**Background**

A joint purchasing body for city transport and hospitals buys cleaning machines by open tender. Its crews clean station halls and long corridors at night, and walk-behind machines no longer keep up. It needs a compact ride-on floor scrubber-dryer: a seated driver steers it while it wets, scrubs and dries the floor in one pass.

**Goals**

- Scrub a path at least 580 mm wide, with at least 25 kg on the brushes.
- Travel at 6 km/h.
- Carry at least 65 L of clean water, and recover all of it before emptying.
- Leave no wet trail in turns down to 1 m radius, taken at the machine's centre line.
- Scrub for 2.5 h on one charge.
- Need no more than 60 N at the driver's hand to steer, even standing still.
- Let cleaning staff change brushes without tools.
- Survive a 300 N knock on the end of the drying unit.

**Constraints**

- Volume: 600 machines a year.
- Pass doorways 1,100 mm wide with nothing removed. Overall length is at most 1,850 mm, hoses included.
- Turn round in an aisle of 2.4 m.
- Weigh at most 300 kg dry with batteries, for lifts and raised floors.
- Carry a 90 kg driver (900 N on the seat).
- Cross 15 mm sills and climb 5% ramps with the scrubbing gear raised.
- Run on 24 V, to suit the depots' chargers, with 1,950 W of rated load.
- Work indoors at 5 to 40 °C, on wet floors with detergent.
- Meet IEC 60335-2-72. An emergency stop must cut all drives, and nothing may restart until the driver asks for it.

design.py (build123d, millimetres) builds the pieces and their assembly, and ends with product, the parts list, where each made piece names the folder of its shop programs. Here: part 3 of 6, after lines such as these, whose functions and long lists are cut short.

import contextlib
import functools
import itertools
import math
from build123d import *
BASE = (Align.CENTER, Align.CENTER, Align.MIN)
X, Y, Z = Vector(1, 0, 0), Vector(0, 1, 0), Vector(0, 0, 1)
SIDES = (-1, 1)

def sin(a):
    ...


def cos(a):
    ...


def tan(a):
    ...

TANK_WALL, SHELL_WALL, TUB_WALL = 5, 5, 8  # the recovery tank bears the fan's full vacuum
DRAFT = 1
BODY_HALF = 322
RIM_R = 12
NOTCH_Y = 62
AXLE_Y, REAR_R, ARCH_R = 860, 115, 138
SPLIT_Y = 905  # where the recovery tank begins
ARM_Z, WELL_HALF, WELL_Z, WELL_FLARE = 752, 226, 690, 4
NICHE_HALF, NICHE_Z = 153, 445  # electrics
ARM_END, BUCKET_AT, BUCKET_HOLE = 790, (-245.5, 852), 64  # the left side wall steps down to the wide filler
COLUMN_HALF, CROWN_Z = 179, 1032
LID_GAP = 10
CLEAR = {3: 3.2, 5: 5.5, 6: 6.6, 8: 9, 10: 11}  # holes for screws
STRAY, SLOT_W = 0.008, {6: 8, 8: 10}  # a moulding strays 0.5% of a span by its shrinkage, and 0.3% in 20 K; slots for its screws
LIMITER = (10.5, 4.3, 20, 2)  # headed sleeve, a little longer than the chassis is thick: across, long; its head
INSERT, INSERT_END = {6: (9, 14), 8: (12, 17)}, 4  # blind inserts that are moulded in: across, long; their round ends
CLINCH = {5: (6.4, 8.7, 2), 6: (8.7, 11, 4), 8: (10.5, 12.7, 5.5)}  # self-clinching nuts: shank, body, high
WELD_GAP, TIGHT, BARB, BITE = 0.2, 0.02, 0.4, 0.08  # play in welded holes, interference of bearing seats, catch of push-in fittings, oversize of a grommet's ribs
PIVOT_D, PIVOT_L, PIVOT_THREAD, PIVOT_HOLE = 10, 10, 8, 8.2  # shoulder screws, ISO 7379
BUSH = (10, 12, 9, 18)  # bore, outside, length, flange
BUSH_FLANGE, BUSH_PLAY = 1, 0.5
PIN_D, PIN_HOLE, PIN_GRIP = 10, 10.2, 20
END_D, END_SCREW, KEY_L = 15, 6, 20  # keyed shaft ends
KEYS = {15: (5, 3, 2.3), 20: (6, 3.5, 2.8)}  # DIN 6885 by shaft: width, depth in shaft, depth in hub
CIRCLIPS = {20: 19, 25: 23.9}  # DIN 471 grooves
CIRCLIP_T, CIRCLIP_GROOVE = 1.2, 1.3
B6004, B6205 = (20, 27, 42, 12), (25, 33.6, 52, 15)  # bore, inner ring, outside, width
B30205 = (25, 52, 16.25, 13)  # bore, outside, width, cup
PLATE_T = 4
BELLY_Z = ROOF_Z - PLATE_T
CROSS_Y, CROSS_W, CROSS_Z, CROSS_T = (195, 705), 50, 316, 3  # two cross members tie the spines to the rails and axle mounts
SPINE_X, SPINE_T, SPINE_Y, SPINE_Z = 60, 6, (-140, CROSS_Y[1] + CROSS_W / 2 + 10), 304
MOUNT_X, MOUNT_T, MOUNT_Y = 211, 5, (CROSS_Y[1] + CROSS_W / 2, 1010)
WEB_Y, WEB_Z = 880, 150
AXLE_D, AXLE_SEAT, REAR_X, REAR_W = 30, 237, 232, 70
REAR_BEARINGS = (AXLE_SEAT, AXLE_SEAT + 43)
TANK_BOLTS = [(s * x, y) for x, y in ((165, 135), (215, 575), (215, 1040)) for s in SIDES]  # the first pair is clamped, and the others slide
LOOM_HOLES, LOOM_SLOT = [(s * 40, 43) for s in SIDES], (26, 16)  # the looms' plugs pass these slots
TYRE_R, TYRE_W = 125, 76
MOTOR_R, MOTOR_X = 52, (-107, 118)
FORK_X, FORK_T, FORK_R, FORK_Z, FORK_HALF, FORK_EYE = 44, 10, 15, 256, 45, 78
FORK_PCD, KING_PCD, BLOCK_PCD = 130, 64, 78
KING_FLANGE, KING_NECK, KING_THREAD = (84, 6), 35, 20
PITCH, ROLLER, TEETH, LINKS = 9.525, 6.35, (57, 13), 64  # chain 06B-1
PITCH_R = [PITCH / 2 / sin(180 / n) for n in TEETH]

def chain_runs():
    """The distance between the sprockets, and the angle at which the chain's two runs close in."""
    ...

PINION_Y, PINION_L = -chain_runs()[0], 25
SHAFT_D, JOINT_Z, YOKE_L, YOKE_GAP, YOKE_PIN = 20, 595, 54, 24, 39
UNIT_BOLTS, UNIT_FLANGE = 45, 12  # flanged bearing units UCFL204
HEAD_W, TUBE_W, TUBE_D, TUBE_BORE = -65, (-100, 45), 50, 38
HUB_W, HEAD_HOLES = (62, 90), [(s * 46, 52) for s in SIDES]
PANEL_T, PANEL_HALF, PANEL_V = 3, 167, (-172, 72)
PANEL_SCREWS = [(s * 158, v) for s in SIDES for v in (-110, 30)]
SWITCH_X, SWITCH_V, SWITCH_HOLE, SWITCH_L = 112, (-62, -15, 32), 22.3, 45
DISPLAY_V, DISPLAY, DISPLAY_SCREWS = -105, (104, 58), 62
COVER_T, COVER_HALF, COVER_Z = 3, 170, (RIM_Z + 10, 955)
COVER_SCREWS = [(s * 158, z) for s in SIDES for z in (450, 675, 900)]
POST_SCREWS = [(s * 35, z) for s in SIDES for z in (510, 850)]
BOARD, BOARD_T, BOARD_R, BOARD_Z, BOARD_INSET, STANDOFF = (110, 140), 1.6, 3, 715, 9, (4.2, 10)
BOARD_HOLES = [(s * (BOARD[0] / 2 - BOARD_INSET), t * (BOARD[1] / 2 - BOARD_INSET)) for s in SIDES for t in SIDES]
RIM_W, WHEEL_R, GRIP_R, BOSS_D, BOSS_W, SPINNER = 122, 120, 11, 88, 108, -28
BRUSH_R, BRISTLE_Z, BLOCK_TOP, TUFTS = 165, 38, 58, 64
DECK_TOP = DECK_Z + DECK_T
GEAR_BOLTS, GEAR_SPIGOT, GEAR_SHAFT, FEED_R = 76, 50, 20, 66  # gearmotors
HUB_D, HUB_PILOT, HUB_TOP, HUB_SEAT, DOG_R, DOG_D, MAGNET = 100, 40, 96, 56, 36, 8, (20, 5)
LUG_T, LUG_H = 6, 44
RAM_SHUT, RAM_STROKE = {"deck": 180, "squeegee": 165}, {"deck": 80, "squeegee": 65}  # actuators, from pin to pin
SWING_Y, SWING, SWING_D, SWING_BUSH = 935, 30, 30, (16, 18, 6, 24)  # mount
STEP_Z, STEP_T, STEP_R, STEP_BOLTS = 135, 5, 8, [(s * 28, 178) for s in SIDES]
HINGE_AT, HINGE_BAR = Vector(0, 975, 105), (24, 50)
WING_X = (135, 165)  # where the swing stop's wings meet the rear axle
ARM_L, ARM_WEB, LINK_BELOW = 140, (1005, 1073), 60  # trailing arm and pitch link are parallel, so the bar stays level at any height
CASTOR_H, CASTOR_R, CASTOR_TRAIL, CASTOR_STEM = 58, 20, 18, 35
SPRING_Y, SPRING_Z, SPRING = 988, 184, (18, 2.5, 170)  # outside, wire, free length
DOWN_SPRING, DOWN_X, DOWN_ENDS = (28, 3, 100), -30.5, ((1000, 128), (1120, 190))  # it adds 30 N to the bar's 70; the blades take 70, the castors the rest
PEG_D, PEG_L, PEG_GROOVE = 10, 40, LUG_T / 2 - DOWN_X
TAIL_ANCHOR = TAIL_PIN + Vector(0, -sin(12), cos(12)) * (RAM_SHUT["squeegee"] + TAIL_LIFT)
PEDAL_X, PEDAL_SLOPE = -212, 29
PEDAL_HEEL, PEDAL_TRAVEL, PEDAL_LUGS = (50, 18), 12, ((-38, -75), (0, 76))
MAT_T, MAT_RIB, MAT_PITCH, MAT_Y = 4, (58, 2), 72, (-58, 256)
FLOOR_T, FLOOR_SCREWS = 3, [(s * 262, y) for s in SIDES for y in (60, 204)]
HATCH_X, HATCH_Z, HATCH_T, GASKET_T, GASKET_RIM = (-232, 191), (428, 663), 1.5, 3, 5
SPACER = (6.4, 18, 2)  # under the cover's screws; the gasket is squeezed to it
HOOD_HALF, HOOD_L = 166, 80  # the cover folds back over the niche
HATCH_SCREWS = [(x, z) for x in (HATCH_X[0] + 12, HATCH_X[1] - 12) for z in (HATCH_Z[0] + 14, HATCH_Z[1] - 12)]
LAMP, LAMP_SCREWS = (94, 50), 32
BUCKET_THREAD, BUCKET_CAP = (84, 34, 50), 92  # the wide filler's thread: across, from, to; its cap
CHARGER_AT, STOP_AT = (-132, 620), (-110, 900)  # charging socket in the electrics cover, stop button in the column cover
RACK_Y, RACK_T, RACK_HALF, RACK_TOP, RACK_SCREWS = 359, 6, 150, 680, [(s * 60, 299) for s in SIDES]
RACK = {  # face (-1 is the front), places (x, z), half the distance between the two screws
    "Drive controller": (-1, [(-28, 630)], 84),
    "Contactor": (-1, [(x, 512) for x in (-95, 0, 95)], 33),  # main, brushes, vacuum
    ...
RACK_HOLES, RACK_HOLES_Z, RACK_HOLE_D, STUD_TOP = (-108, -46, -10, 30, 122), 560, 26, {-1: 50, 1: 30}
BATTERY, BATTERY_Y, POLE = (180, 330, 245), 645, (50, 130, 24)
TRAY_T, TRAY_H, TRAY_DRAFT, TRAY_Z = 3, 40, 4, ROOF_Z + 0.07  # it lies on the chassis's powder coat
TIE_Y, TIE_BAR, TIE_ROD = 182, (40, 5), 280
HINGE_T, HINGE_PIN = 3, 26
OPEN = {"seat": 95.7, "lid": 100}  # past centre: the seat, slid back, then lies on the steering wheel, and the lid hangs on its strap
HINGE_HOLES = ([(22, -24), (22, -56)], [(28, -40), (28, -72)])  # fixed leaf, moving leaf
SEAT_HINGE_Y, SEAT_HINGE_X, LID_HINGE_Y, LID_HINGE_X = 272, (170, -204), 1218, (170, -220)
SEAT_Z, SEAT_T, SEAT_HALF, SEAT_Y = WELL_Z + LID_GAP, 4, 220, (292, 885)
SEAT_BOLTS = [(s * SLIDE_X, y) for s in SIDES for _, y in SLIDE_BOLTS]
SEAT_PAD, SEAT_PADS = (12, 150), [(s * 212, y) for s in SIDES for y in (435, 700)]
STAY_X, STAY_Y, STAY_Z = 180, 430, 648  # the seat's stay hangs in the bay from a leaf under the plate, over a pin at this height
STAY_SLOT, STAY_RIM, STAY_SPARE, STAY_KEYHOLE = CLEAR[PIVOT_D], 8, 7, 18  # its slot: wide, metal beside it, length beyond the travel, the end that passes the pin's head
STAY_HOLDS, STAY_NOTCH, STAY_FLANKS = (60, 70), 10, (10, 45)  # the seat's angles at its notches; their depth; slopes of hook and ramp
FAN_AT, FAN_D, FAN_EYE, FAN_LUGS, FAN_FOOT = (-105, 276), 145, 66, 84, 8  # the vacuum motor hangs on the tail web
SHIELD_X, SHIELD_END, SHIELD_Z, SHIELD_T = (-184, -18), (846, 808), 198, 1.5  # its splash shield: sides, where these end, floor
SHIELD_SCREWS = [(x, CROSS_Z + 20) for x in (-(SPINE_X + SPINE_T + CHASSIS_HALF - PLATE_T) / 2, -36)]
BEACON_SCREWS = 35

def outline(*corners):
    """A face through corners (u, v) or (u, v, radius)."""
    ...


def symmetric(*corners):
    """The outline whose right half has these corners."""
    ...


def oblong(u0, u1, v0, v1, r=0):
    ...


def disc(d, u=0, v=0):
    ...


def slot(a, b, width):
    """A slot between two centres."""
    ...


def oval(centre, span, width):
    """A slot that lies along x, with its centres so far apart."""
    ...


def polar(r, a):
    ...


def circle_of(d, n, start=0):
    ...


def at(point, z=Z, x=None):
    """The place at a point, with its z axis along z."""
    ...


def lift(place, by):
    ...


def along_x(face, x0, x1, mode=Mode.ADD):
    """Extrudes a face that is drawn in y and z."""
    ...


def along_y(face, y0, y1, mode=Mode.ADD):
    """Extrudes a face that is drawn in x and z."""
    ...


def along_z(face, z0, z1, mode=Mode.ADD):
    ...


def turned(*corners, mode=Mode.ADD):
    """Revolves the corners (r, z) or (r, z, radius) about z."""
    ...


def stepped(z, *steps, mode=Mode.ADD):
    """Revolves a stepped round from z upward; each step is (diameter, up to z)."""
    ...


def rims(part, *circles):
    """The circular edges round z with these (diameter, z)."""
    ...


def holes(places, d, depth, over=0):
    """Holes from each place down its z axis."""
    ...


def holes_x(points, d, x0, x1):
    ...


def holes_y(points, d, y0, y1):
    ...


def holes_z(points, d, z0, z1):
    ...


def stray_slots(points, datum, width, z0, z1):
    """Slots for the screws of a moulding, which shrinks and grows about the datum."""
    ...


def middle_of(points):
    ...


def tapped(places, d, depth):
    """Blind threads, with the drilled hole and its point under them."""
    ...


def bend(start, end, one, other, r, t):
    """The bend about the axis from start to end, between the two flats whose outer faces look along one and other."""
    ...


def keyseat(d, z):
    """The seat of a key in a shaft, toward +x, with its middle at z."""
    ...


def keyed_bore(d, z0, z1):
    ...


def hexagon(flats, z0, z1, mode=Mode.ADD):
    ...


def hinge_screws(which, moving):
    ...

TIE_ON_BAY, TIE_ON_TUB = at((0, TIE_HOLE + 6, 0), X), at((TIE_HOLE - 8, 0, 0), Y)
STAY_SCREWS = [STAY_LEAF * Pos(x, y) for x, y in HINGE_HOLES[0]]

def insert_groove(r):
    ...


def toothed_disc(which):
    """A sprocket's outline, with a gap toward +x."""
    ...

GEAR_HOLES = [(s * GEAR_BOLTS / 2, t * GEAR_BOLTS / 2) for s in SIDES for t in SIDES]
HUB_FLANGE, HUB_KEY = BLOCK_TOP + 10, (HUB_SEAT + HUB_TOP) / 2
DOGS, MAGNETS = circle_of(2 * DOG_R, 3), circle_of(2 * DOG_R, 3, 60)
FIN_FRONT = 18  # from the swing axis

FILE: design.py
def make_swing_fin():
    post, front, waist = SWING_Y + SWING_D / 2, SWING_Y + FIN_FRONT, SWING_Y + 36
    a, h, (peg_y, peg_z), low = TAIL_ANCHOR, HINGE_AT, DOWN_ENDS[0], HINGE_AT.Z - LINK_BELOW
    with BuildPart() as fin:
        along_x(outline(
            (post, STEP_Z + 22), (front, STEP_Z + 18), (front, h.Z - 20, 30), (h.Y - 14, low - 13, 12), (h.Y + 13, low - 13, 12), (h.Y + 13, h.Z - 28, 20),
            (peg_y + 12, peg_z - 4, 16), (SPRING_Y + 12, SPRING_Z + 12, 12), (waist, SPRING_Z + 36, 20),
            (waist, a.Z - 12, 5), (a.Y + 14, a.Z - 13, 13), (a.Y + 14, a.Z + 14, 13), (post, a.Z + 24)), -LUG_T / 2, LUG_T / 2)
        holes_x([(h.Y, h.Z)], HINGE_BAR[0] + WELD_GAP, -LUG_T, LUG_T)
        holes_x([(a.Y, a.Z), (h.Y, low)], PIN_HOLE, -LUG_T, LUG_T)
        holes_x([(peg_y, peg_z)], PEG_D + WELD_GAP, -LUG_T, LUG_T)
        holes_x([(SPRING_Y, SPRING_Z)], 8, -LUG_T, LUG_T)
    return fin.part


def make_hinge_bar():
    d, half = HINGE_BAR
    with BuildPart() as bar:
        stepped(-half, (d, half))
        chamfer(rims(bar.part, (d, half), (d, -half)), 0.8)
        tapped([at(Z * s * half, Z * s) for s in SIDES], PIVOT_THREAD, 16)
    return bar.part


def make_swing_stop():
    """It lies on the hinge bar. At full swing a wing meets the rear axle, so that a knock on the bar doesn't twist the fin."""
    z, (inner, outer) = HINGE_AT.Z + HINGE_BAR[0] / 2, WING_X
    axle = AXLE_Y + math.sqrt((AXLE_D / 2) ** 2 - (z - REAR_R) ** 2) - SWING_Y
    wing = [Vector(corner).rotate(Axis.Z, SWING) for corner in ((inner, axle), (outer, axle), (outer, axle + 22))]
    half, back, fin = HINGE_BAR[1] - 8, HINGE_AT.Y - SWING_Y + 6, (LUG_T + WELD_GAP) / 2
    with BuildPart() as stop:
        plan = symmetric((half, -20, 40), *[(p.X, p.Y, 5) for p in wing], (half + 26, FIN_FRONT + 2, 30), (half, FIN_FRONT + 2, 6), (half, back, 4), (fin, back), (fin, FIN_FRONT))
        along_z(plan.moved(Pos(0, SWING_Y)), z, z + LUG_T)
    return stop.part


def make_swing_step():
    """It carries the post's lower bush."""
    back, half = WEB_Y + PLATE_T, 46
    corner = (back + STEP_T + STEP_R, STEP_Z + STEP_T + STEP_R)
    with BuildPart() as step:
        along_z(symmetric((half, corner[0]), (half, SWING_Y - 16, 12), (8, SWING_Y + FIN_FRONT - 3, 12)), STEP_Z, STEP_Z + STEP_T)
        bend((-half, *corner), (half, *corner), -Z, -Y, STEP_R, STEP_T)
        along_y(symmetric((half, corner[1]), (half, STEP_BOLTS[0][1] + 16, 12)), back, back + STEP_T)
        holes_z([(0, SWING_Y)], SWING_BUSH[1], STEP_Z, STEP_Z + STEP_T)
        holes_y(STEP_BOLTS, CLEAR[8], back, back + STEP_T)
    return step.part


SPRING_L = MOUNT_X - LUG_T / 2
DOWN_WAY = Vector(0, *DOWN_ENDS[1]) - Vector(0, *DOWN_ENDS[0])
DOWN_AT, DOWN_L = lift(at((DOWN_X, *DOWN_ENDS[0]), DOWN_WAY), PEG_D / 2), DOWN_WAY.length - PEG_D


def coil(sizes, length):
    outside, wire, _ = sizes
    with BuildPart(mode=Mode.PRIVATE) as spring:
        stepped(0, (outside, length))
        stepped(0, (outside - 2 * wire, length), mode=Mode.SUBTRACT)
    return spring.part


def make_centring_spring():
    return coil(SPRING, SPRING_L)


def make_down_spring():
    return coil(DOWN_SPRING, DOWN_L)


# ---------------------------------------------------------------- Covers and fittings

SWITCHES = [(s * SWITCH_X, v) for s in SIDES for v in SWITCH_V]


def make_panel():
    front, back = PANEL_V
    with BuildPart() as panel:
        along_z(symmetric((0, front, 380), (PANEL_HALF, front + 32, 20), (PANEL_HALF, back, 10)), 0, PANEL_T)
        along_z(oblong(-DISPLAY[0] / 2, DISPLAY[0] / 2, DISPLAY_V - DISPLAY[1] / 2, DISPLAY_V + DISPLAY[1] / 2, 3), 0, PANEL_T, Mode.SUBTRACT)
        holes_z([(0, 0)], TUBE_D + 1, 0, PANEL_T)
        holes_z(SWITCHES, SWITCH_HOLE, 0, PANEL_T)
        stray_slots(PANEL_SCREWS, (0, 0), SLOT_W[6], 0, PANEL_T)
        holes_z([(s * DISPLAY_SCREWS, DISPLAY_V) for s in SIDES], CLINCH[5][0], 0, PANEL_T)
    return panel.part


def make_column_cover():
    """It ties the shell to the steering post."""
    with BuildPart() as cover:
        along_z(oblong(-COVER_HALF, COVER_HALF, *COVER_Z, 8), 0, COVER_T)
        holes_z(POST_SCREWS, CLEAR[6], 0, COVER_T)
        stray_slots(COVER_SCREWS, (0, COVER_Z[0]), SLOT_W[6], 0, COVER_T)
        holes_z([(-STOP_AT[0], STOP_AT[1])], SWITCH_HOLE, 0, COVER_T)  # the cover faces rearward
        for s in SIDES:  # the horn sounds through these
            for k in range(4):
                along_z(slot((s * 88, 760 + 14 * k), (s * 126, 760 + 14 * k), 6), 0, COVER_T, Mode.SUBTRACT)
    return cover.part


def hatch_sheet(grow, off, t):
    """It stands so far off the wall. Its middle folds back round the wall's edge, and roofs the niche under the seat plate."""
    (x0, x1), (z0, z1), half, r = HATCH_X, HATCH_Z, HOOD_HALF, RIM_R + off
    fold = Vector(0, z0 + (WELL_Z - RIM_R - z0 + RIM_R * sin(DRAFT)) / cos(DRAFT), -r)
    up, rear = Vector(0, cos(DRAFT), sin(DRAFT)), Vector(0, sin(DRAFT), -cos(DRAFT))
    along_z(outline((x0 - grow, z0 - grow, 10 + grow), (x1 + grow, z0 - grow, 10 + grow), (x1 + grow, z1 + grow, 10 + grow), (half, z1 + grow, 6), (half, fold.Y), (-half, fold.Y), (-half, z1 + grow, 6), (x0 - grow, z1 + grow, 10 + grow)), 0, t)
    bend(fold - X * half, fold + X * half, Z, up, r, t)
    roof = [fold + up * u + rear * v for u, v in ((r, 0), (r, HOOD_L), (r + t, HOOD_L), (r + t, 0))]
    along_x(outline(*[(p.Y, p.Z) for p in roof]), -half, half)


def make_electrics_cover():
    """It shuts the niche in front and above; the niche breathes through the battery bay."""
    with BuildPart() as cover:
        hatch_sheet(0, SPACER[2], HATCH_T)
        stray_slots(HATCH_SCREWS, middle_of(HATCH_SCREWS[1::2]), SLOT_W[6], 0, HATCH_T)
        holes_z([CHARGER_AT], SWITCH_HOLE, 0, HATCH_T)
    return cover.part


def make_cover_gasket():
    with BuildPart() as gasket:
        hatch_sheet(GASKET_RIM, 0, GASKET_T)
        along_z(oblong(6 - NICHE_HALF, NICHE_HALF - 6, NICHE_Z + 4, HATCH_Z[1] - 6, 20), 0, GASKET_T, Mode.SUBTRACT)
        holes_z(HATCH_SCREWS, SPACER[1] - 0.5, 0, GASKET_T)  # they grip the spacers
    return gasket.part


def mat_outline():
    """It lies round the column and the pedal."""
    (front, back), column, pedal = MAT_Y, COLUMN_HALF + 6, PEDAL_X - 32
    return outline((column, front, 6), (262, front, 20), (284, 10, 100), (294, back, 12), (-294, back, 12), (-284, 10, 100), (-268, front + 14, 6), (pedal, front + 14, 6), (pedal, 92, 8), (-column, 92, 8), (-column, NOTCH_Y + 3, 6), (column, NOTCH_Y + 3, 8))


def make_floor_plate():
    """It spreads the driver's step over the hollow footwell."""
    with BuildPart() as plate:
        along_z(mat_outline(), 0, FLOOR_T)
        stray_slots(FLOOR_SCREWS, middle_of(FLOOR_SCREWS), SLOT_W[6], 0, FLOOR_T)
    return plate.part


def make_mat():
    wide, high = MAT_RIB
    first = FLOOR_SCREWS[0][1] - 1.5 * MAT_PITCH
    with BuildPart() as mat:
        along_z(mat_outline(), 0, MAT_T + high)
        for k in range(4):  # grooves between the treads
            y = first + (k + 0.5) * MAT_PITCH
            groove = (MAT_PITCH - wide) / 2
            along_x(outline((y - groove, MAT_T), (y + groove, MAT_T), (y + groove + high, MAT_T + high), (y - groove - high, MAT_T + high)), -BODY_HALF, BODY_HALF, Mode.SUBTRACT)
        holes_z(FLOOR_SCREWS, 20, 0, MAT_T)
    return mat.part


def rack_place(face, x, z):
    return at((x, RACK_Y + RACK_T * (face > 0), z), face * Y, -face * X)

def rack_screws(unit):
    face, spots, half = RACK[unit]
    return [rack_place(face, x, z) * Pos(s * half, 0) for x, z in spots for s in SIDES]


def make_controller_plate():
    r = RACK_T + 1
    corner, foot = (RACK_Y - r, NICHE_Z + RACK_T + r), RACK_HALF - 16
    with BuildPart() as plate:
        along_y(symmetric((foot, corner[1]), (RACK_HALF, corner[1] + 20, 6), (RACK_HALF, RACK_TOP, 10)), RACK_Y, RACK_Y + RACK_T)
        bend((-foot, *corner), (foot, *corner), -Z, Y, r, RACK_T)
        along_z(symmetric((foot, RACK_SCREWS[0][1] - 18, 10), (foot, corner[0])), NICHE_Z, NICHE_Z + RACK_T)
        holes_z(RACK_SCREWS, CLEAR[6], NICHE_Z, NICHE_Z + RACK_T)
        holes([p for unit in RACK for p in rack_screws(unit)], 5, RACK_T)
        holes_y([(x, RACK_HOLES_Z) for x in RACK_HOLES], RACK_HOLE_D, RACK_Y, RACK_Y + RACK_T)
    return plate.part


def tray_form(wall, trim=0):
    """The tray's inside, grown by a wall, and higher by what is trimmed off."""
    out = wall * tan(45 - TRAY_DRAFT / 2)
    half, long = BATTERY[0] + 4 + out, BATTERY[1] / 2 + 4 + out
    with BuildPart(mode=Mode.PRIVATE) as form:
        extrude(Plane.XY.offset(TRAY_T - wall) * oblong(-half, half, -long, long, 10 + out), TRAY_H - TRAY_T + wall + trim, taper=-TRAY_DRAFT)
        fillet(form.edges().group_by(Axis.Z)[0], 3 + wall)
    return form.part


def make_battery_tray():
    with BuildPart() as tray:
        add(tray_form(TRAY_T))
        add(tray_form(0), mode=Mode.SUBTRACT)
    return tray.part


def make_battery_bar():
    wide, t = TIE_BAR
    with BuildPart() as bar:
        along_z(oblong(-wide / 2, wide / 2, -TIE_Y - 16, TIE_Y + 16, 10), 0, t)
        holes_z([(0, s * TIE_Y) for s in SIDES], CLEAR[8], 0, t)
    return bar.part


SEAT_LEAD = (0, 560)


def make_seat_plate():
    with BuildPart() as plate:
        (front, back), beside = SEAT_Y, BUCKET_AT[0] + BUCKET_CAP / 2 + 10  # it clears the wide filler
        along_z(outline((-SEAT_HALF, front, 12), (SEAT_HALF, front, 12), (SEAT_HALF, back, 12), (beside, back, 12), (beside, ARM_END, 12), (-SEAT_HALF, ARM_END, 12)), 0, SEAT_T)
        holes_z(SEAT_BOLTS, CLEAR[8], 0, SEAT_T)
        holes_z([(p.position.X, p.position.Y) for p in hinge_screws("seat", True) + STAY_SCREWS], CLINCH[6][0], 0, SEAT_T)
        holes_z([SEAT_LEAD], 90, 0, SEAT_T)  # for the seat switch's lead, and as a vent
    return plate.part


def make_seat_pad():
    with BuildPart() as pad:
        along_z(oblong(-SEAT_PAD[0] / 2, SEAT_PAD[0] / 2, -SEAT_PAD[1] / 2, SEAT_PAD[1] / 2, 3), 0, LID_GAP)
    return pad.part


def make_seat_seal():
    """It lies on the electrics cover, and the seat plate's front edge squeezes it by a third."""
    with BuildPart() as seal:
        along_z(oblong(3 - HOOD_HALF, HOOD_HALF - 3, SEAT_Y[0] + 6, SEAT_Y[0] + 18, 3), 0, LID_GAP)
    return seal.part


LEAF_X = PIVOT_L - BUSH_PLAY - BUSH_FLANGE - HINGE_T  # the moving ear


def hinge_leaf(moving, x, z, ear, base):
    """A base at height z, and an ear whose outer face is at x; ear gives its rear edge."""
    fold, top = (x + 2 * HINGE_T, z + 2 * HINGE_T), HINGE_PIN + 13
    with BuildPart(mode=Mode.PRIVATE) as leaf:
        along_z(outline(*base(fold[0])), z, z + HINGE_T)
        bend((fold[0], -13, fold[1]), (fold[0], ear[0], fold[1]), -Z, -X, HINGE_T, HINGE_T)
        along_x(outline((-13, fold[1]), (ear[0], fold[1]), *ear[1:], (13, top, 12), (-13, top, 12)), x, x + HINGE_T)
        holes_x([(0, HINGE_PIN)], BUSH[1] if moving else PIVOT_HOLE, x, x + HINGE_T)
        if moving:
            holes_z(HINGE_HOLES[moving], CLEAR[6], z, z + HINGE_T)
        else:  # slots take up the tank's width
            for hole in HINGE_HOLES[moving]:
                along_z(oval(hole, 2 * STRAY * SEAT_HALF, CLEAR[6]), z, z + HINGE_T, Mode.SUBTRACT)
    return leaf.part


def make_fixed_leaf():
    return hinge_leaf(False, -HINGE_T, 0, [13], lambda x: [(x, -66, 4), (34, -66, 6), (34, 24, 6), (x, 24, 3)])


def make_moving_leaf():
    """Its base ends short, and swings 2 clear of the fixed leaf."""
    rear = 9
    return hinge_leaf(True, LEAF_X, LID_GAP - HINGE_T, [rear, (13, HINGE_PIN - 5, 6)], lambda x: [(x, -82, 4), (38, -82, 6), (38, rear, 6), (x, rear)])


def stay_reach(angle):
    """From the stay's eye to its pin, with the seat so far open."""
    hinge, eye = Vector(SEAT_HINGE_Y, WELL_Z + HINGE_PIN), Vector(STAY_Y, SEAT_Z - HINGE_PIN)
    return round((hinge + (eye - hinge).rotate(Axis.Z, angle) - Vector(STAY_Y, STAY_Z)).length)


STAY_ENDS = (stay_reach(0) - STAY_SPARE, stay_reach(OPEN["seat"]) + STAY_SPARE)


def make_seat_stay():
    """As the seat rises, the stay's weight drops a notch over the pin. The seat is lifted a little, and the stay pushed rearward, to free it."""
    half, (first, last) = STAY_SLOT / 2 + STAY_RIM, STAY_ENDS
    with BuildPart() as stay:
        along_x(oblong(-half, half + STAY_NOTCH, -last - half, half, 12), 0, HINGE_T)
        holes_x([(0, 0)], STAY_SLOT, 0, HINGE_T)
        holes_x([(0, -last)], STAY_KEYHOLE, 0, HINGE_T)
        along_x(slot((0, -first), (0, -last), STAY_SLOT), 0, HINGE_T, Mode.SUBTRACT)
        for reach, slope in itertools.product(map(stay_reach, STAY_HOLDS), STAY_FLANKS):
            along_x(slot((STAY_NOTCH, -reach), (0, -reach - STAY_NOTCH * tan(slope)), STAY_SLOT), 0, HINGE_T, Mode.SUBTRACT)
    return stay.part


def make_tank_bracket():
    t, r, half = 3, 3, 20
    a, b = TIE_ON_TUB.position.X + 14, TIE_ON_BAY.position.Y + 18
    with BuildPart() as bracket:
        along_y(outline((t + r, -half), (a, -half, 6), (a, half, 6), (t + r, half)), 0, t)
        bend((t + r, t + r, -half), (t + r, t + r, half), -Y, -X, r, t)
        along_x(outline((t + r, -half), (b, -half, 6), (b, half, 6), (t + r, half)), 0, t)
        holes([lift(TIE_ON_TUB, t)], SLOT_W[6], t)
        along_x(oval((TIE_ON_BAY.position.Y, 0), 2 * STRAY * (SPLIT_Y - TANK_BOLTS[0][1]), SLOT_W[6]), 0, t, Mode.SUBTRACT)
    return bracket.part


FAN_GASKET, FAN_SEAT = 8, 5.5  # the gasket lies on the tail web, round the elbow's nut; the fan squeezes it by a third


def make_fan_gasket():
    with BuildPart() as gasket:
        along_z(disc(FAN_D - 9), 0, FAN_GASKET)
        holes_z([(0, 0)], FAN_EYE + 20, 0, FAN_GASKET)
    return gasket.part


SHIELD_Y, SHIELD_LEAD = CROSS_Y[1] - CROSS_W / 2 - SHIELD_T, (FAN_AT[0] - 28, FAN_AT[1] + 18)


def make_splash_shield():
    """It shuts the vacuum motor off from brushes and floor; the cooling air comes in over its sides."""
    t, (left, right), (long, short) = SHIELD_T, SHIELD_X, SHIELD_END
    x0, x1, front, foot, eave, top = left + 2 * t, right - 2 * t, SHIELD_Y + 2 * t, SHIELD_Z + 2 * t, CROSS_Z - 3, BELLY_Z - 8
    a, b = -SPINE_X - SPINE_T - 7, 7 - SPINE_X  # the spine passes its front
    with BuildPart() as shield:
        along_z(outline((x0 + t, front), (x1 - t, front), (x1, front + t), (x1, short), (x1 - 20, long, 6), (x0, long), (x0, front + t)), SHIELD_Z, SHIELD_Z + t)
        bend((x0 + t, front, foot), (x1 - t, front, foot), -Z, -Y, t, t)
        along_y(outline((x0 + t, foot), (x1 - t, foot), (x1 - t, top, 4), (b, top, 4), (b, eave - 6, 3), (a, eave - 6, 3), (a, top, 4), (x0 + t, top, 4)), SHIELD_Y, SHIELD_Y + t)
        for s, x, end in zip(SIDES, (x0, x1), SHIELD_END):
            bend((x, front + t, foot), (x, end, foot), -Z, s * X, t, t)
            along_x(outline((front + t, foot), (end, foot), (end, eave, 8), (front + t, eave)), x + s * t, x + s * 2 * t)
        holes_y(SHIELD_SCREWS, SLOT_W[6], SHIELD_Y, SHIELD_Y + t)
        holes_y([SHIELD_LEAD], RACK_HOLE_D, SHIELD_Y, SHIELD_Y + t)
    return shield.part


def make_main_board():
    with BuildPart() as board:
        along_z(oblong(-BOARD[0] / 2, BOARD[0] / 2, -BOARD[1] / 2, BOARD[1] / 2, BOARD_R), 0, BOARD_T)
        holes_z(BOARD_HOLES, CLEAR[3], 0, BOARD_T)
    return board.part


# ---------------------------------------------------------------- Standard parts

HEX = {6: (10, 4), 8: (13, 5.3), 10: (16, 6.4), 20: (30, 12.5)}  # across flats, bolt's head
NYLOC = {8: (6.8, 9.2), 10: (8.4, 11.4)}
THIN = {10: 5, 20: 10}
BUTTON = {3: (5.7, 1.65, 2), 5: (9.5, 2.75, 3), 6: (10.5, 3.3, 4), 8: (14, 4.4, 5)}  # head across, high, key
WASHERS = {8: (8.4, 16, 1.6), 20: (21, 37, 3), "end": (6.4, 25, 2), "wide": (8.4, 24, 2)}


def shank(d, length):
    turned((0, 0), (0, -length), (0.4 * d, -length), (d / 2, 0.1 * d - length), (d / 2, 0))


def make_bolt(d, length):
    with BuildPart() as bolt:
        hexagon(HEX[d][0], 0, HEX[d][1])
        shank(d, length)
    return bolt.part


def make_cap_screw(d, length):
    with BuildPart() as screw:
        turned((0, 0), (HEX[d][0] / 2, 0), (HEX[d][0] / 2, d, d / 10), (0, d))
        hexagon(d - 2, d / 2, d, Mode.SUBTRACT)
        shank(d, length)
    return screw.part


def make_button_screw(d, length):
    head, high, key = BUTTON[d]
    with BuildPart() as screw:
        turned((0, 0), (head / 2, 0), (head / 2, 0.2 * high), (0.36 * head, high, high), (0, high))
        hexagon(key, 0.35 * high, high, Mode.SUBTRACT)
        shank(d, length)
    return screw.part


def make_flange_screw():
    with BuildPart() as screw:
        add(make_button_screw(6, 12))
        along_z(disc(13.6), 0, 1.1)
    return screw.part


def make_limiter():
    across, long, head, high = LIMITER
    with BuildPart() as sleeve:
        stepped(0, (across, long), (head, long + high))
        holes_z([(0, 0)], WASHERS[8][0], 0, long + high)
    return sleeve.part


def make_shoulder_screw(length):
    with BuildPart() as screw:
        stepped(-13, (PIVOT_THREAD, -2.8), (6.25, 0), (PIVOT_D - 0.03, length), (16, length + 7))
        hexagon(5, length + 3, length + 7, Mode.SUBTRACT)
    return screw.part


def make_set_screw():
    with BuildPart() as screw:
        shank(6, 5)
        hexagon(3, -2, 0, Mode.SUBTRACT)
    return screw.part


def make_lock_nut(d):
    with BuildPart() as nut:
        hexagon(HEX[d][0], 0, NYLOC[d][0])
        stepped(0, (HEX[d][0] - 0.5, NYLOC[d][1]))
        holes_z([(0, 0)], d, 0, NYLOC[d][1])
    return nut.part


def make_nut(d):
    with BuildPart() as nut:
        hexagon(HEX[d][0], 0, NYLOC[d][0])
        holes_z([(0, 0)], d, 0, NYLOC[d][0])
    return nut.part


def make_thin_nut(d):
    with BuildPart() as nut:
        hexagon(HEX[d][0], 0, THIN[d])
        holes_z([(0, 0)], d, 0, THIN[d])
    return nut.part


def make_ring(bore, outside, high):
    """Washers, magnets and standoffs."""
    with BuildPart(mode=Mode.PRIVATE) as ring:
        along_z(disc(outside), 0, high)
        if bore:
            holes_z([(0, 0)], bore, 0, high)
    return ring.part


def make_inner_ring(bearing):
    bore, ring, _, wide = bearing
    return make_ring(bore, ring, wide)


def make_outer_ring(bearing):
    """With the balls and seals, which stand back from the faces."""
    _, ring, outside, wide = bearing
    with BuildPart() as outer:
        add(make_ring(outside - 6, outside, wide))
        with Locations((0, 0, 0.3)):
            add(make_ring(ring + 0.1, outside - 6, wide - 0.6))
    return outer.part


def make_spring_pin(d, length):
    """As it sits in its hole; free, it is 0.4 larger."""
    with BuildPart() as pin:
        add(make_ring(0.6 * d, d, length))
        along_z(oblong(0, d, -0.4, 0.4), 0, length, Mode.SUBTRACT)
    return pin.part


def make_tie_rod(length):
    with BuildPart() as rod:
        shank(8, length)
    return rod.part


def make_key(d):
    width = KEYS[d][0]
    with BuildPart() as key:
        along_z(slot(((width - KEY_L) / 2, 0), ((KEY_L - width) / 2, 0), width), 0, width)
    return key.part


def make_circlip(d):
    groove = CIRCLIPS[d]
    with BuildPart() as clip:
        along_z(disc(groove + 6.4, -0.9), 0, CIRCLIP_T)
        along_z(oblong(0, groove / 2 + 4.2, -5.5, 5.5, 1.5), 0, CIRCLIP_T)
        along_z(oblong(0, d, -1, 1), 0, CIRCLIP_T, Mode.SUBTRACT)
        holes_z([(0, 0)], groove, 0, CIRCLIP_T)
        holes_z([(groove / 2 + 1.9, s * 3.2) for s in SIDES], 2, 0, CIRCLIP_T)
    return clip.part


def make_e_clip():
    with BuildPart() as clip:
        add(make_ring(8, 16, 1))
        along_z(outline((0, -3.3), (3, -3.3), (9, -4), (9, 4), (3, 3.3), (0, 3.3)), 0, 1, Mode.SUBTRACT)
    return clip.part


def make_bush(bore, outside, length, flange):
    """The flange lies on z = 0."""
    with BuildPart() as bush:
        stepped(BUSH_FLANGE - length, (outside + 2 * TIGHT, 0), (flange, BUSH_FLANGE))
        holes_z([(0, 0)], bore + 0.04, -length, BUSH_FLANGE)
    return bush.part


def snout(d, wall=TANK_WALL):
    """The side of a fitting that snaps into a hole of a tank."""
    return (d / 2 - BARB, -wall - 5), (d / 2 + BARB, -wall - 1), (d / 2 + BARB, -wall - 0.5), (d / 2, -wall - 0.5), (d / 2, 0)


def make_insert(d):
    """It is bolted into the mould, and the wall closes into its groove. Its knurl is drawn smooth."""
    across, length = INSERT[d]
    with BuildPart() as insert:
        turned((0, 0), (0, -length), (across / 2, -length, INSERT_END), *insert_groove(across / 2), (across / 2, 0))
        holes_z([(0, 0)], d, 2.5 - length, 0)
    return insert.part


def make_bearing_cup():
    _, outside, _, wide = B30205
    with BuildPart() as cup:
        turned((20.5, 0), (outside / 2, 0, 1), (outside / 2, wide), (24, wide))
    return cup.part


def make_bearing_cone():
    """Its rollers and their cage are drawn as one ring."""
    bore, _, wide, cup = B30205
    with BuildPart() as cone:
        turned((bore / 2, 1.25), (16, 1.25), (16, 3.6), (21.1, 2.5), (23.7, 12.2), (19, cup + 0.6), (19, wide), (bore / 2, wide, 1))
    return cone.part


def make_shaft_seal():
    shaft, bore = KING_NECK / 2, B30205[1] / 2
    with BuildPart() as seal:
        turned((shaft + 1.5, 0), (bore, 0, 0.6), (bore, 7), (bore - 2, 7), (bore - 2, 2), (shaft + 2.5, 2), (shaft + 2.5, 6.5), (shaft + 1.5, 6.5), (shaft, 5), (shaft + 1.5, 2))
    return seal.part


def make_grease_cap():
    r, high, wall = B30205[1] / 2, 25.5, 2.5
    with BuildPart() as cap:
        turned((0, high), (0, high - wall), (r - wall, high - wall, 4), (r - wall, -7), (r - 0.5, -7), (r + BARB / 2, -5), (r + BARB / 2, 0), (r + wall, 0), (r + wall, 2), (r, 2), (r, high, 6))
    return cap.part


def make_unit_housing():
    with BuildPart() as housing:
        along_z(symmetric((0, -35, 30), (UNIT_BOLTS + 11.5, -7.5, 9), (UNIT_BOLTS + 11.5, 7.5, 9), (0, 35, 30)), 0, UNIT_FLANGE)
        turned((0, UNIT_FLANGE), (29, UNIT_FLANGE), (27.5, 25.5, 2), (0, 25.5))
        holes_z([(0, 0)], 28.3, 0, 25.5)
        holes_z([(s * UNIT_BOLTS, 0) for s in SIDES], 12, 0, UNIT_FLANGE)
    return housing.part


UNIT_GRUB = 29.4


def make_unit_ring():
    with BuildPart() as ring:
        stepped(2.3, (28.2, 33.3))
        holes_z([(0, 0)], SHAFT_D, 0, 34)
        holes_y([(0, UNIT_GRUB)], 6, -SHAFT_D, 0)
    return ring.part


def chain_pins():
    """The chain's pins step by one pitch, from the front of the small sprocket round the right side."""
    (big, small), (centres, slant) = PITCH_R, chain_runs()
    wrap, run = TEETH[1] * (90 - slant) / 360, centres * cos(slant) / PITCH
    right = []
    for k in range(LINKS // 2 + 1):
        if k <= wrap:
            right.append(Vector(0, PINION_Y) + Vector(polar(small, k * 360 / TEETH[1] - 90)))
        elif k < wrap + run:
            right.append(Vector(0, PINION_Y) + Vector(polar(small, -slant)) + Vector(sin(slant), cos(slant)) * (k - wrap) * PITCH)
        else:
            right.append(Vector(polar(big, 90 - (LINKS / 2 - k) * 360 / TEETH[0])))
    return right + [Vector(-p.X, p.Y) for p in right[-2:0:-1]]


def make_chain():
    pins = chain_pins()
    links = [slot(a, b, 8.26) for a, b in zip(pins, pins[1:] + pins[:1])]
    with BuildPart() as chain:
        with Locations(*pins):
            Cylinder(ROLLER / 2, 5.72)
        for plates, (inner, outer) in ((links[::2], (2.86, 4.26)), (links[1::2], (4.26, 5.4))):
            for s in SIDES:
                extrude([Pos(0, 0, s * inner) * p for p in plates], outer - inner, dir=s * Z)
    return chain.part


def make_pinion():
    with BuildPart() as pinion:
        along_z(toothed_disc(1).rotate(Axis.Z, -90), 0, 5.3)
        stepped(0, (28, PINION_L))
        keyed_bore(END_D, 0, PINION_L)
    return pinion.part


def make_yoke():
    with BuildPart() as yoke:
        stepped(-YOKE_L, (40, -20))
        for s in SIDES:
            along_x(outline((-10, -20), (10, -20), (10, 10, 9), (-10, 10, 9)), s * 11, s * 17)
        holes_z([(0, 0)], SHAFT_D, -YOKE_L, -YOKE_GAP)
        holes_x([(0, 0)], 10, -20, 20)
        holes_y([(0, -YOKE_PIN)], 6, -20, 20)
    return yoke.part


def make_joint_cross():
    with BuildPart() as cross:
        Cylinder(10.5, 12)
        along_x(disc(9.96), -17, 17)
        along_y(disc(9.96), -17, 17)
    return cross.part


# ---------------------------------------------------------------- Bought units: wheels and drives

MOTOR_FLANGE = 12


def make_drive_motor():
    """It lies along z; the brake is at its left end."""
    (left, right), r, flange = MOTOR_X, MOTOR_R, FORK_X - MOTOR_FLANGE
    with BuildPart() as motor:
        turned((0, left), (r - 10, left, 6), (r - 10, left + 22), (r, left + 24, 2), (r, flange), (FORK_EYE - 3, flange, 2), (FORK_EYE - 3, FORK_X), (r, FORK_X), (r, 68), (r - 2, 68), (r - 2, right - 14), (r - 6, right, 5), (0, right))
        with PolarLocations(r - 2, 12, 15):  # ribs on the end shield
            with Locations((0, 0, 70)):
                Box(3.4, 5, 32, align=BASE)
        holes_z(circle_of(FORK_PCD, 6), 8, flange, FORK_X)
    return motor.part


def make_drive_wheel():
    """The tyre, with the gearing in the cone at its left."""
    half, bore = TYRE_W / 2, MOTOR_R + 0.1
    with BuildPart() as wheel:
        turned((bore, -68), (62, -68, 3), (104, -half - 2, 2), (104, -half), (TYRE_R, -half, 7), (TYRE_R, half, 7), (92, half, 2), (84, half - 10), (bore, half - 10))
    return wheel.part


REAR_RIM = 88


def make_rear_tyre():
    with BuildPart() as tyre:
        turned((REAR_RIM, 0), (REAR_R, 0, 9), (REAR_R, REAR_W, 9), (REAR_RIM, REAR_W))
    return tyre.part


def make_rear_centre():
    seat, wide = B6205[2] / 2 - TIGHT, B6205[3]
    inner, outer = REAR_BEARINGS[0] - REAR_X + wide, REAR_BEARINGS[1] - REAR_X
    with BuildPart() as centre:
        turned((seat, 3), (36, 3, 2), (38, 28, 6), (REAR_RIM - 8, 28, 6), (REAR_RIM - 6, 0), (REAR_RIM, 0), (REAR_RIM, REAR_W), (REAR_RIM - 6, REAR_W), (REAR_RIM - 8, 42, 6), (38, 42, 6), (36, REAR_W, 2), (seat, REAR_W), (seat, outer), (seat - 3, outer), (seat - 3, inner), (seat, inner))
        holes_z(circle_of(118, 6), 24, 0, REAR_W)
    return centre.part


def make_cap(d, deep):
    """A domed push-in cap for a bore."""
    with BuildPart() as cap:
        turned((0, 5), (0, 3), (d / 2 - 2, 1), (d / 2 - 2, -deep), (d / 2, -deep), (d / 2, 0), (d / 2 + 4, 0), (d / 2 + 4, 3, 2))
    return cap.part


def make_steering_wheel():
    low, floor, top = HUB_W[0] - 8, HUB_W[1], BOSS_W
    with BuildPart(mode=Mode.PRIVATE) as spoke:
        along_y(outline((30, low + 2), (WHEEL_R + 2, RIM_W - 6), (WHEEL_R - 2, RIM_W + 1), (30, low + 12)), -22, 22)
        along_z(outline((10, -14), (WHEEL_R + 5, -8), (WHEEL_R + 5, 8), (10, 14)), low, RIM_W + 5, Mode.INTERSECT)
        fillet([e for e in spoke.edges() if e.length > 60], 2.5)
    with BuildPart(mode=Mode.PRIVATE) as knob:
        turned((0, 0), (6, 0), (6, 11), (19, 13, 4), (19, 28, 9), (0, 28))
    with BuildPart() as wheel:
        turned((0, low), (BOSS_D / 2 - 2, low, 8), (BOSS_D / 2, top, 5), (0, top))
        with Locations(*[Rot(0, 0, a) for a in (90, 195, 345)]):
            add(spoke.part)
        turned(*[(WHEEL_R + i * GRIP_R, RIM_W + j * GRIP_R, GRIP_R - 0.5) for i, j in ((-1, -1), (1, -1), (1, 1), (-1, 1))])
        with Locations((*polar(WHEEL_R, SPINNER), RIM_W + 2)):  # spinner knob
            add(knob.part)
        stepped(low, (SHAFT_D + 10, HUB_W[0]), (END_D, floor), (60, top), mode=Mode.SUBTRACT)
        keyed_bore(END_D, *HUB_W)
    return wheel.part


GEAR_BOX, GEAR_MOTOR = (100, 90), (90, 215)


def make_gearmotor():
    """Its foot is z = 0; the motor points to +y."""
    (wide, high), (d, end) = GEAR_BOX, GEAR_MOTOR
    with BuildPart() as case:
        along_z(oblong(-wide / 2, wide / 2, -wide / 2, wide / 2, 12), 0, high - 12)
        fillet(case.edges().group_by(Axis.Z)[-1], 6)
        turned((0, -4), (GEAR_SPIGOT / 2, -4), (GEAR_SPIGOT / 2, 0), (36, 0), (36, high, 6), (0, high))
        for size, y0, y1 in ((d - 20, 0, wide / 2 + 4), (d + 4, wide / 2 + 4, wide / 2 + 16), (d, wide / 2 + 16, end - 24), (d + 4, end - 24, end)):
            along_y(disc(size, 0, 50), y0, y1)
        holes_z([(0, 0)], 25.1, -4, 40)
        holes_z(GEAR_HOLES, 8, 0, 16)
    return case.part


def make_gearmotor_shaft():
    with BuildPart() as shaft:
        stepped(HUB_SEAT + 0.5, (GEAR_SHAFT, HUB_TOP), (25, DECK_TOP + 39.9))
        chamfer(rims(shaft.part, (GEAR_SHAFT, HUB_SEAT + 0.5)), 0.6)
        keyseat(GEAR_SHAFT, HUB_KEY)
        holes_z([(0, 0)], END_SCREW, HUB_SEAT, HUB_SEAT + 18)
    return shaft.part


BRUSH_RING, CUSHION_T = (HUB_PILOT + 8, HUB_D, 2), 4


def make_brush_block():
    r, bore, well = BRUSH_R - 10, HUB_PILOT / 2 + 0.2, HUB_D / 2 + 1
    floor = BLOCK_TOP - BRUSH_RING[2] - CUSHION_T
    with BuildPart() as block:
        turned((bore, BRISTLE_Z), (r, BRISTLE_Z), (r, BLOCK_TOP - 6, 3), (r - 16, BLOCK_TOP), (well, BLOCK_TOP), (well, floor), (bore, floor))
        holes_z(DOGS, DOG_D + 0.5, BRISTLE_Z + 6, BLOCK_TOP)
        holes_z(circle_of(2 * FEED_R, 12), 22, BRISTLE_Z, BLOCK_TOP)  # the water falls through these
    return block.part


def brush_layer(top, t):
    bore, outside, _ = BRUSH_RING
    with BuildPart(mode=Mode.PRIVATE) as ring:
        along_z(disc(outside), top - t, top)
        holes_z([(0, 0)], bore, top - t, top)
        holes_z(DOGS, DOG_D + 0.5, top - t, top)
    return ring.part


def make_brush_ring():
    return brush_layer(BLOCK_TOP, BRUSH_RING[2])


def make_brush_cushion():
    """Under the ring: it lets the brush tilt 2 degrees and lie flat on the floor."""
    return brush_layer(BLOCK_TOP - BRUSH_RING[2], CUSHION_T)


def make_bristles():
    """The outer row of tufts flares out; the inner rows are one ring."""
    with BuildPart() as bristles:
        turned((88, 0), (BRUSH_R - 14, 0), (BRUSH_R - 20, BRISTLE_Z), (92, BRISTLE_Z))
        tuft = Solid.make_loft([Wire.make_polygon([(r - 12, -w, z), (r - 2, -w, z), (r, 0, z), (r - 2, w, z), (r - 12, w, z)]) for r, w, z in ((BRUSH_R - 3, 4.5, 0), (BRUSH_R - 11, 3, BRISTLE_Z))], ruled=True)
        with PolarLocations(0, TUFTS):
            add(tuft)
    return bristles.part


RAM_D, RAM_BORE, RAM_MOTOR = 22, 30, 36


def clevis(z0, z1, pin):
    """Flats, a slot and a pin hole."""
    for s in SIDES:
        along_x(oblong(-RAM_D, RAM_D, z0, z1), s * PIN_GRIP / 2, s * RAM_D, Mode.SUBTRACT)
    along_x(oblong(-RAM_D, RAM_D, z0, z1), -LUG_T / 2 - 0.5, LUG_T / 2 + 0.5, Mode.SUBTRACT)
    holes_x([(0, pin)], PIN_D, -RAM_D, RAM_D)


def make_actuator_case(name):
    tube = RAM_SHUT[name] - 30
    with BuildPart() as case:
        along_z(oblong(-19, RAM_MOTOR + 19, -19, 19, 14), 24, 50)
        stepped(-11, (RAM_D, 24), (RAM_D + 6, tube))
        along_z(disc(35, RAM_MOTOR), 50, tube - 8)
        holes_z([(0, 0)], RAM_D + 0.2, RAM_BORE, tube)
        clevis(-11, 20, 0)
    return case.part


def make_actuator_rod(name):
    """Drawn right in."""
    shut = RAM_SHUT[name]
    with BuildPart() as rod:
        stepped(RAM_BORE, (RAM_D, shut + 10))
        clevis(shut - 26, shut + 10, shut)
    return rod.part


def make_pitch_link():
    """A turnbuckle, drawn locked: its length sets the bar's pitch, so that tips and middle bear alike."""
    fork, nut = 36, THIN[10]
    with BuildPart() as link:
        stepped(-11, (RAM_D, fork), (10, ARM_L - fork), (RAM_D, ARM_L + 11))
        for z0, z1 in ((fork, fork + nut), (ARM_L / 2 - 12, ARM_L / 2 + 12), (ARM_L - fork - nut, ARM_L - fork)):
            hexagon(HEX[10][0], z0, z1)
        clevis(-11, 26, 0)
        clevis(ARM_L - 26, ARM_L + 11, ARM_L)
    return link.part


def make_star_knob():
    with BuildPart() as knob:
        turned((0, 0), (7, 0), (8, 13), (20, 16, 2), (20, 26, 4), (0, 26))
        holes_z(circle_of(46, 7), 12, 0, 26)
        shank(8, 20)
    return knob.part


def make_castor_head():
    with BuildPart() as head:
        stepped(-8.4, (17, -6.4), (12, -4), (36, 0), (10, CASTOR_STEM))
    return head.part


def make_castor_fork():
    axle = CASTOR_R - CASTOR_H
    with BuildPart() as fork:
        along_z(oblong(-13, 13, -17, 17, 1), -6.2, -4.2)
        for s in SIDES:
            along_x(outline((-15, -4.2), (CASTOR_TRAIL - 4, axle - 9, 6), (CASTOR_TRAIL + 11, axle - 6, 6), (16, -4.2)), s * 11, s * 13)
        along_x(disc(6, CASTOR_TRAIL, axle), -15, 15)
        holes_z([(0, 0)], 12.2, -7, 0)
    return fork.part


def make_castor_wheel():
    with BuildPart() as wheel:
        half = [(3.1, 10.8), (7, 10.8), (7, 5), (CASTOR_R - 7, 5), (CASTOR_R - 7, 9), (CASTOR_R, 9, 3)]
        turned(*half, *[(c[0], -c[1], *c[2:]) for c in half[::-1]])
    return wheel.part


LATCH_HOOK = 22  # from the middle of the bar


def make_latch():
    """Drawn shut."""
    with BuildPart() as latch:
        along_z(oblong(-46, -8, -8, 8, 2), 0, 1.2)
        along_y(outline((-40, 1.2), (-10, 1.2), (-8, 12, 4), (-30, 12, 10), (-54, 8, 1), (-54, 6), (-40, 7)), -8, 8)
        along_z(oblong(-24, LATCH_HOOK + 3, -11, 11, 4), 4, 7)
        along_z(oblong(-7, LATCH_HOOK, -8, 8, 1), 4, 7, Mode.SUBTRACT)
    return latch.part


def make_latch_catch():
    with BuildPart() as catch:
        along_y(outline((0, 0), (26, 0), (26, 1.5), (1.5, 1.5), (1.5, 9), (0, 9)), -6, 6)
    return catch.part


# ---------------------------------------------------------------- Bought units: controls, lamps and electrics

TREADLE_L, TREADLE_HALF = 174, 28
PEDAL_BLOCK = (-92, -40)


def make_pedal_base():
    heel, high = PEDAL_HEEL
    slope = tan(PEDAL_SLOPE - PEDAL_TRAVEL)
    with BuildPart() as base:
        along_z(oblong(-24, 24, PEDAL_BLOCK[0], heel + 14, 3), 0, 4)
        for x, y in PEDAL_LUGS:
            along_z(slot((x, y), (0, y) if x else (0, heel), 18), 0, 4)
        along_x(outline((PEDAL_BLOCK[0], 0), (PEDAL_BLOCK[1], 0), *[(y, high + (heel - y) * slope, 0) for y in PEDAL_BLOCK[::-1]]), -22, 22)
        along_x(outline((heel - 10, 0), (heel + 10, 0), (heel + 7, high + 7, 6), (heel - 7, high + 7, 6)), -12, 12)
        along_x(disc(8, heel, high), -24, 24)
        holes_z(PEDAL_LUGS, CLEAR[6], 0, 4)
    return base.part


def make_treadle():
    """Its pivot is the origin, and its underside runs along -y."""
    with BuildPart() as treadle:
        along_x(outline((-14, 0), (-14, 4), (-TREADLE_L - 4, 4, 10), (-TREADLE_L + 6, -32), (-TREADLE_L + 9, -31), (-TREADLE_L + 1, 0, 6)), -TREADLE_HALF, TREADLE_HALF)
        for s in SIDES:
            along_x(outline((9, -12, 6), (9, 10, 6), (-30, 4), (-30, 0)), s * 12.3, s * 22)
        for k in range(6):
            along_x(oblong(-40 - 22 * k, -30 - 22 * k, 4, 6), 4 - TREADLE_HALF, TREADLE_HALF - 4)
        holes_x([(0, 0)], 8.1, -TREADLE_HALF, TREADLE_HALF)
    return treadle.part


EMITTERS = [(20 * i, 10 * j) for i in (-1, 0, 1) for j in SIDES]


def make_headlight():
    wide, high = LAMP
    with BuildPart() as case:
        along_z(oblong(-wide / 2, wide / 2, -high / 2, high / 2, 5), 0, 13)
        along_z(oblong(3 - wide / 2, wide / 2 - 3, 3 - high / 2, high / 2 - 3, 3), 9, 12, Mode.SUBTRACT)
        along_z(oblong(4 - wide / 2, wide / 2 - 4, 4 - high / 2, high / 2 - 4, 2), 12, 13, Mode.SUBTRACT)  # the bezel holds the lens
        holes_z([(s * LAMP_SCREWS, 0) for s in SIDES], 5, 0, 8.5)
    return case.part


def make_headlight_lens():
    wide, high = LAMP
    with BuildPart() as lens:
        along_z(oblong(3 - wide / 2, wide / 2 - 3, 3 - high / 2, high / 2 - 3, 3), 9, 12)
        holes_z(EMITTERS, 8, 9, 12)
    return lens.part


def make_emitter():
    with BuildPart() as emitter:
        turned((0, 9), (4, 9), (4, 15, 3), (0, 15))
    return emitter.part

def make_beacon_base():
    with BuildPart() as base:
        turned((0, 0), (BEACON_SCREWS + 7, 0), (BEACON_SCREWS + 7, 4, 1), (29, 4), (29, 22), (0, 22))
        holes_z([(0, s * BEACON_SCREWS) for s in SIDES], CLEAR[6], 0, 4)
    return base.part


def make_beacon_lens():
    with BuildPart() as lens:
        turned((0, 22), (29, 22), (28, 62, 7), (0, 62))
        holes_z(circle_of(60, 16), 4, 26, 62)  # flutes
    return lens.part


def operator(*head):
    """A sealed 22 mm panel switch, with its plug at the rear."""
    with BuildPart(mode=Mode.PRIVATE) as front:
        turned((0, -SWITCH_L), (7, -SWITCH_L), (7, 10 - SWITCH_L), (9.5, 10 - SWITCH_L), (9.5, -13), (11, -13), (11, 0), (14.7, 0), (14.7, 10, 1.2), *head)
    return front.part


def make_stop_button():
    return operator((9, 10), (9, 20), (20, 20, 1.5), (20, 39, 9), (0, 39))


def make_push_button():
    return operator((11, 10), (11, 12, 1), (0, 12))


def make_selector():
    with BuildPart() as switch:
        add(operator((11, 10), (11, 14), (0, 14)))
        along_z(oblong(-3.5, 3.5, -12, 12, 3), 14, 25)
    return switch.part


def make_key_switch():
    with BuildPart() as switch:
        add(operator((10, 10), (10, 16), (0, 16)))
        along_x(symmetric((4, 16), (4, 21), (11, 24, 3), (11, 40, 7)), -1, 1)
    return switch.part


CHARGER_L = 28


def make_charging_socket():
    """Drawn with its cap shut."""
    with BuildPart() as socket:
        turned((0, -CHARGER_L), (9.5, -CHARGER_L), (9.5, -13), (11, -13), (11, 0), (17, 0), (17, 3, 1), (14, 3), (14, 14, 3), (0, 14))
    return socket.part


def make_switch_nut():
    with BuildPart() as nut:
        hexagon(26, -5, 0)
        holes_z([(0, 0)], 22, -5, 0)
    return nut.part


def make_clinch_nut(d):
    shank_d, body, high = CLINCH[d]
    with BuildPart() as nut:
        stepped(-0.9, (shank_d, 0), (body, high))
        holes_z([(0, 0)], d, -1, high)
    return nut.part


def make_display():
    wide, high = DISPLAY
    with BuildPart() as case:
        along_z(oblong(-DISPLAY_SCREWS - 7, DISPLAY_SCREWS + 7, -high / 2 - 4, high / 2 + 4, 6), 0, 4)
        along_z(oblong(0.5 - wide / 2, wide / 2 - 0.5, 0.5 - high / 2, high / 2 - 0.5, 3), -20, 0)
        add(make_screen(), mode=Mode.SUBTRACT)
        holes_z([(s * DISPLAY_SCREWS, 0) for s in SIDES], CLEAR[5], 0, 4)
    return case.part


def make_screen():
    with BuildPart(mode=Mode.PRIVATE) as screen:
        along_z(oblong(-48, 48, -27, 27, 1), 2, 4)
    return screen.part


EAR_T = 4.5
TERMINALS = {
    "Drive controller": [(x, -26) for x in (-54, -18, 18, 54)],  # B+, B-, socket of motor and brake, signal socket
    "Contactor": [(-13, 16), (13, 16), (-13, -18), (13, -18)],  # in, out, coil
    "Brush breaker": [(-12, 0), (12, 0)],
    "Vacuum breaker": [(-12, 0), (12, 0)],
    "Main fuse": [(-25, 0), (25, 0)],
}
PLUG_L, JUNCTION = 72, (204, 44, 24)
SOCKETS = {"left brush": -90, "vacuum": -72, "beacon": -58, "left loom": -36, "valve": -22, "deck lift": 8, "squeegee lift": 20, "right loom": 36, "seat": 60, "right brush": 90}


def rack_unit(unit, wide, high, deep, stud=8):
    """A case with two ears and its terminals."""
    face, _, half = RACK[unit]
    with BuildPart(mode=Mode.PRIVATE) as case:
        along_z(oblong(-wide / 2, wide / 2, -high / 2, high / 2, 4), 0, deep)
        fillet(case.edges().group_by(Axis.Z)[-1], 2)
        along_z(slot((-half, 0), (half, 0), 14), 0, EAR_T)
        holes_z([(s * half, 0) for s in SIDES], CLEAR[5], 0, EAR_T)
        for x, y in TERMINALS.get(unit, []):
            along_z(disc(stud, x, y), deep, STUD_TOP[face])
    return case.part


def make_drive_controller():
    return rack_unit("Drive controller", 154, 84, 40, 14)


def make_contactor():
    return rack_unit("Contactor", 52, 60, 40)


def make_breaker(unit):
    return rack_unit(unit, 42, 32, 40, 6)


def make_main_fuse():
    return rack_unit("Main fuse", 82, 30, 20)


def make_battery_plug():
    return rack_unit("Battery plug", PLUG_L, 46, 40)


def make_junction_box():
    """Each load has its own keyed socket."""
    with BuildPart() as box:
        add(rack_unit("Junction box", *JUNCTION))
        for x in SOCKETS.values():
            along_z(outline((-x - 5, -9), (-x + 5, -9), (-x + 5, 6), (-x + 2, 9), (-x - 5, 9)), JUNCTION[2], STUD_TOP[1])
    return box.part


def make_snap_bushing(d, bore):
    with BuildPart() as bushing:
        stepped(-6, (d + BITE, 0), (d + 3, 1.5))
        holes_z([(0, 0)], bore, -6, 1.5)
    return bushing.part


def make_loom_grommet():
    long, wide = LOOM_SLOT
    with BuildPart() as grommet:
        along_z(oval((0, 0), long - wide, wide + BITE), -6, 0)
        along_z(oval((0, 0), long - wide, wide + 3), 0, 1.5)
        along_z(oval((0, 0), long - wide, wide - 3), -6, 1.5, Mode.SUBTRACT)
    return grommet.part
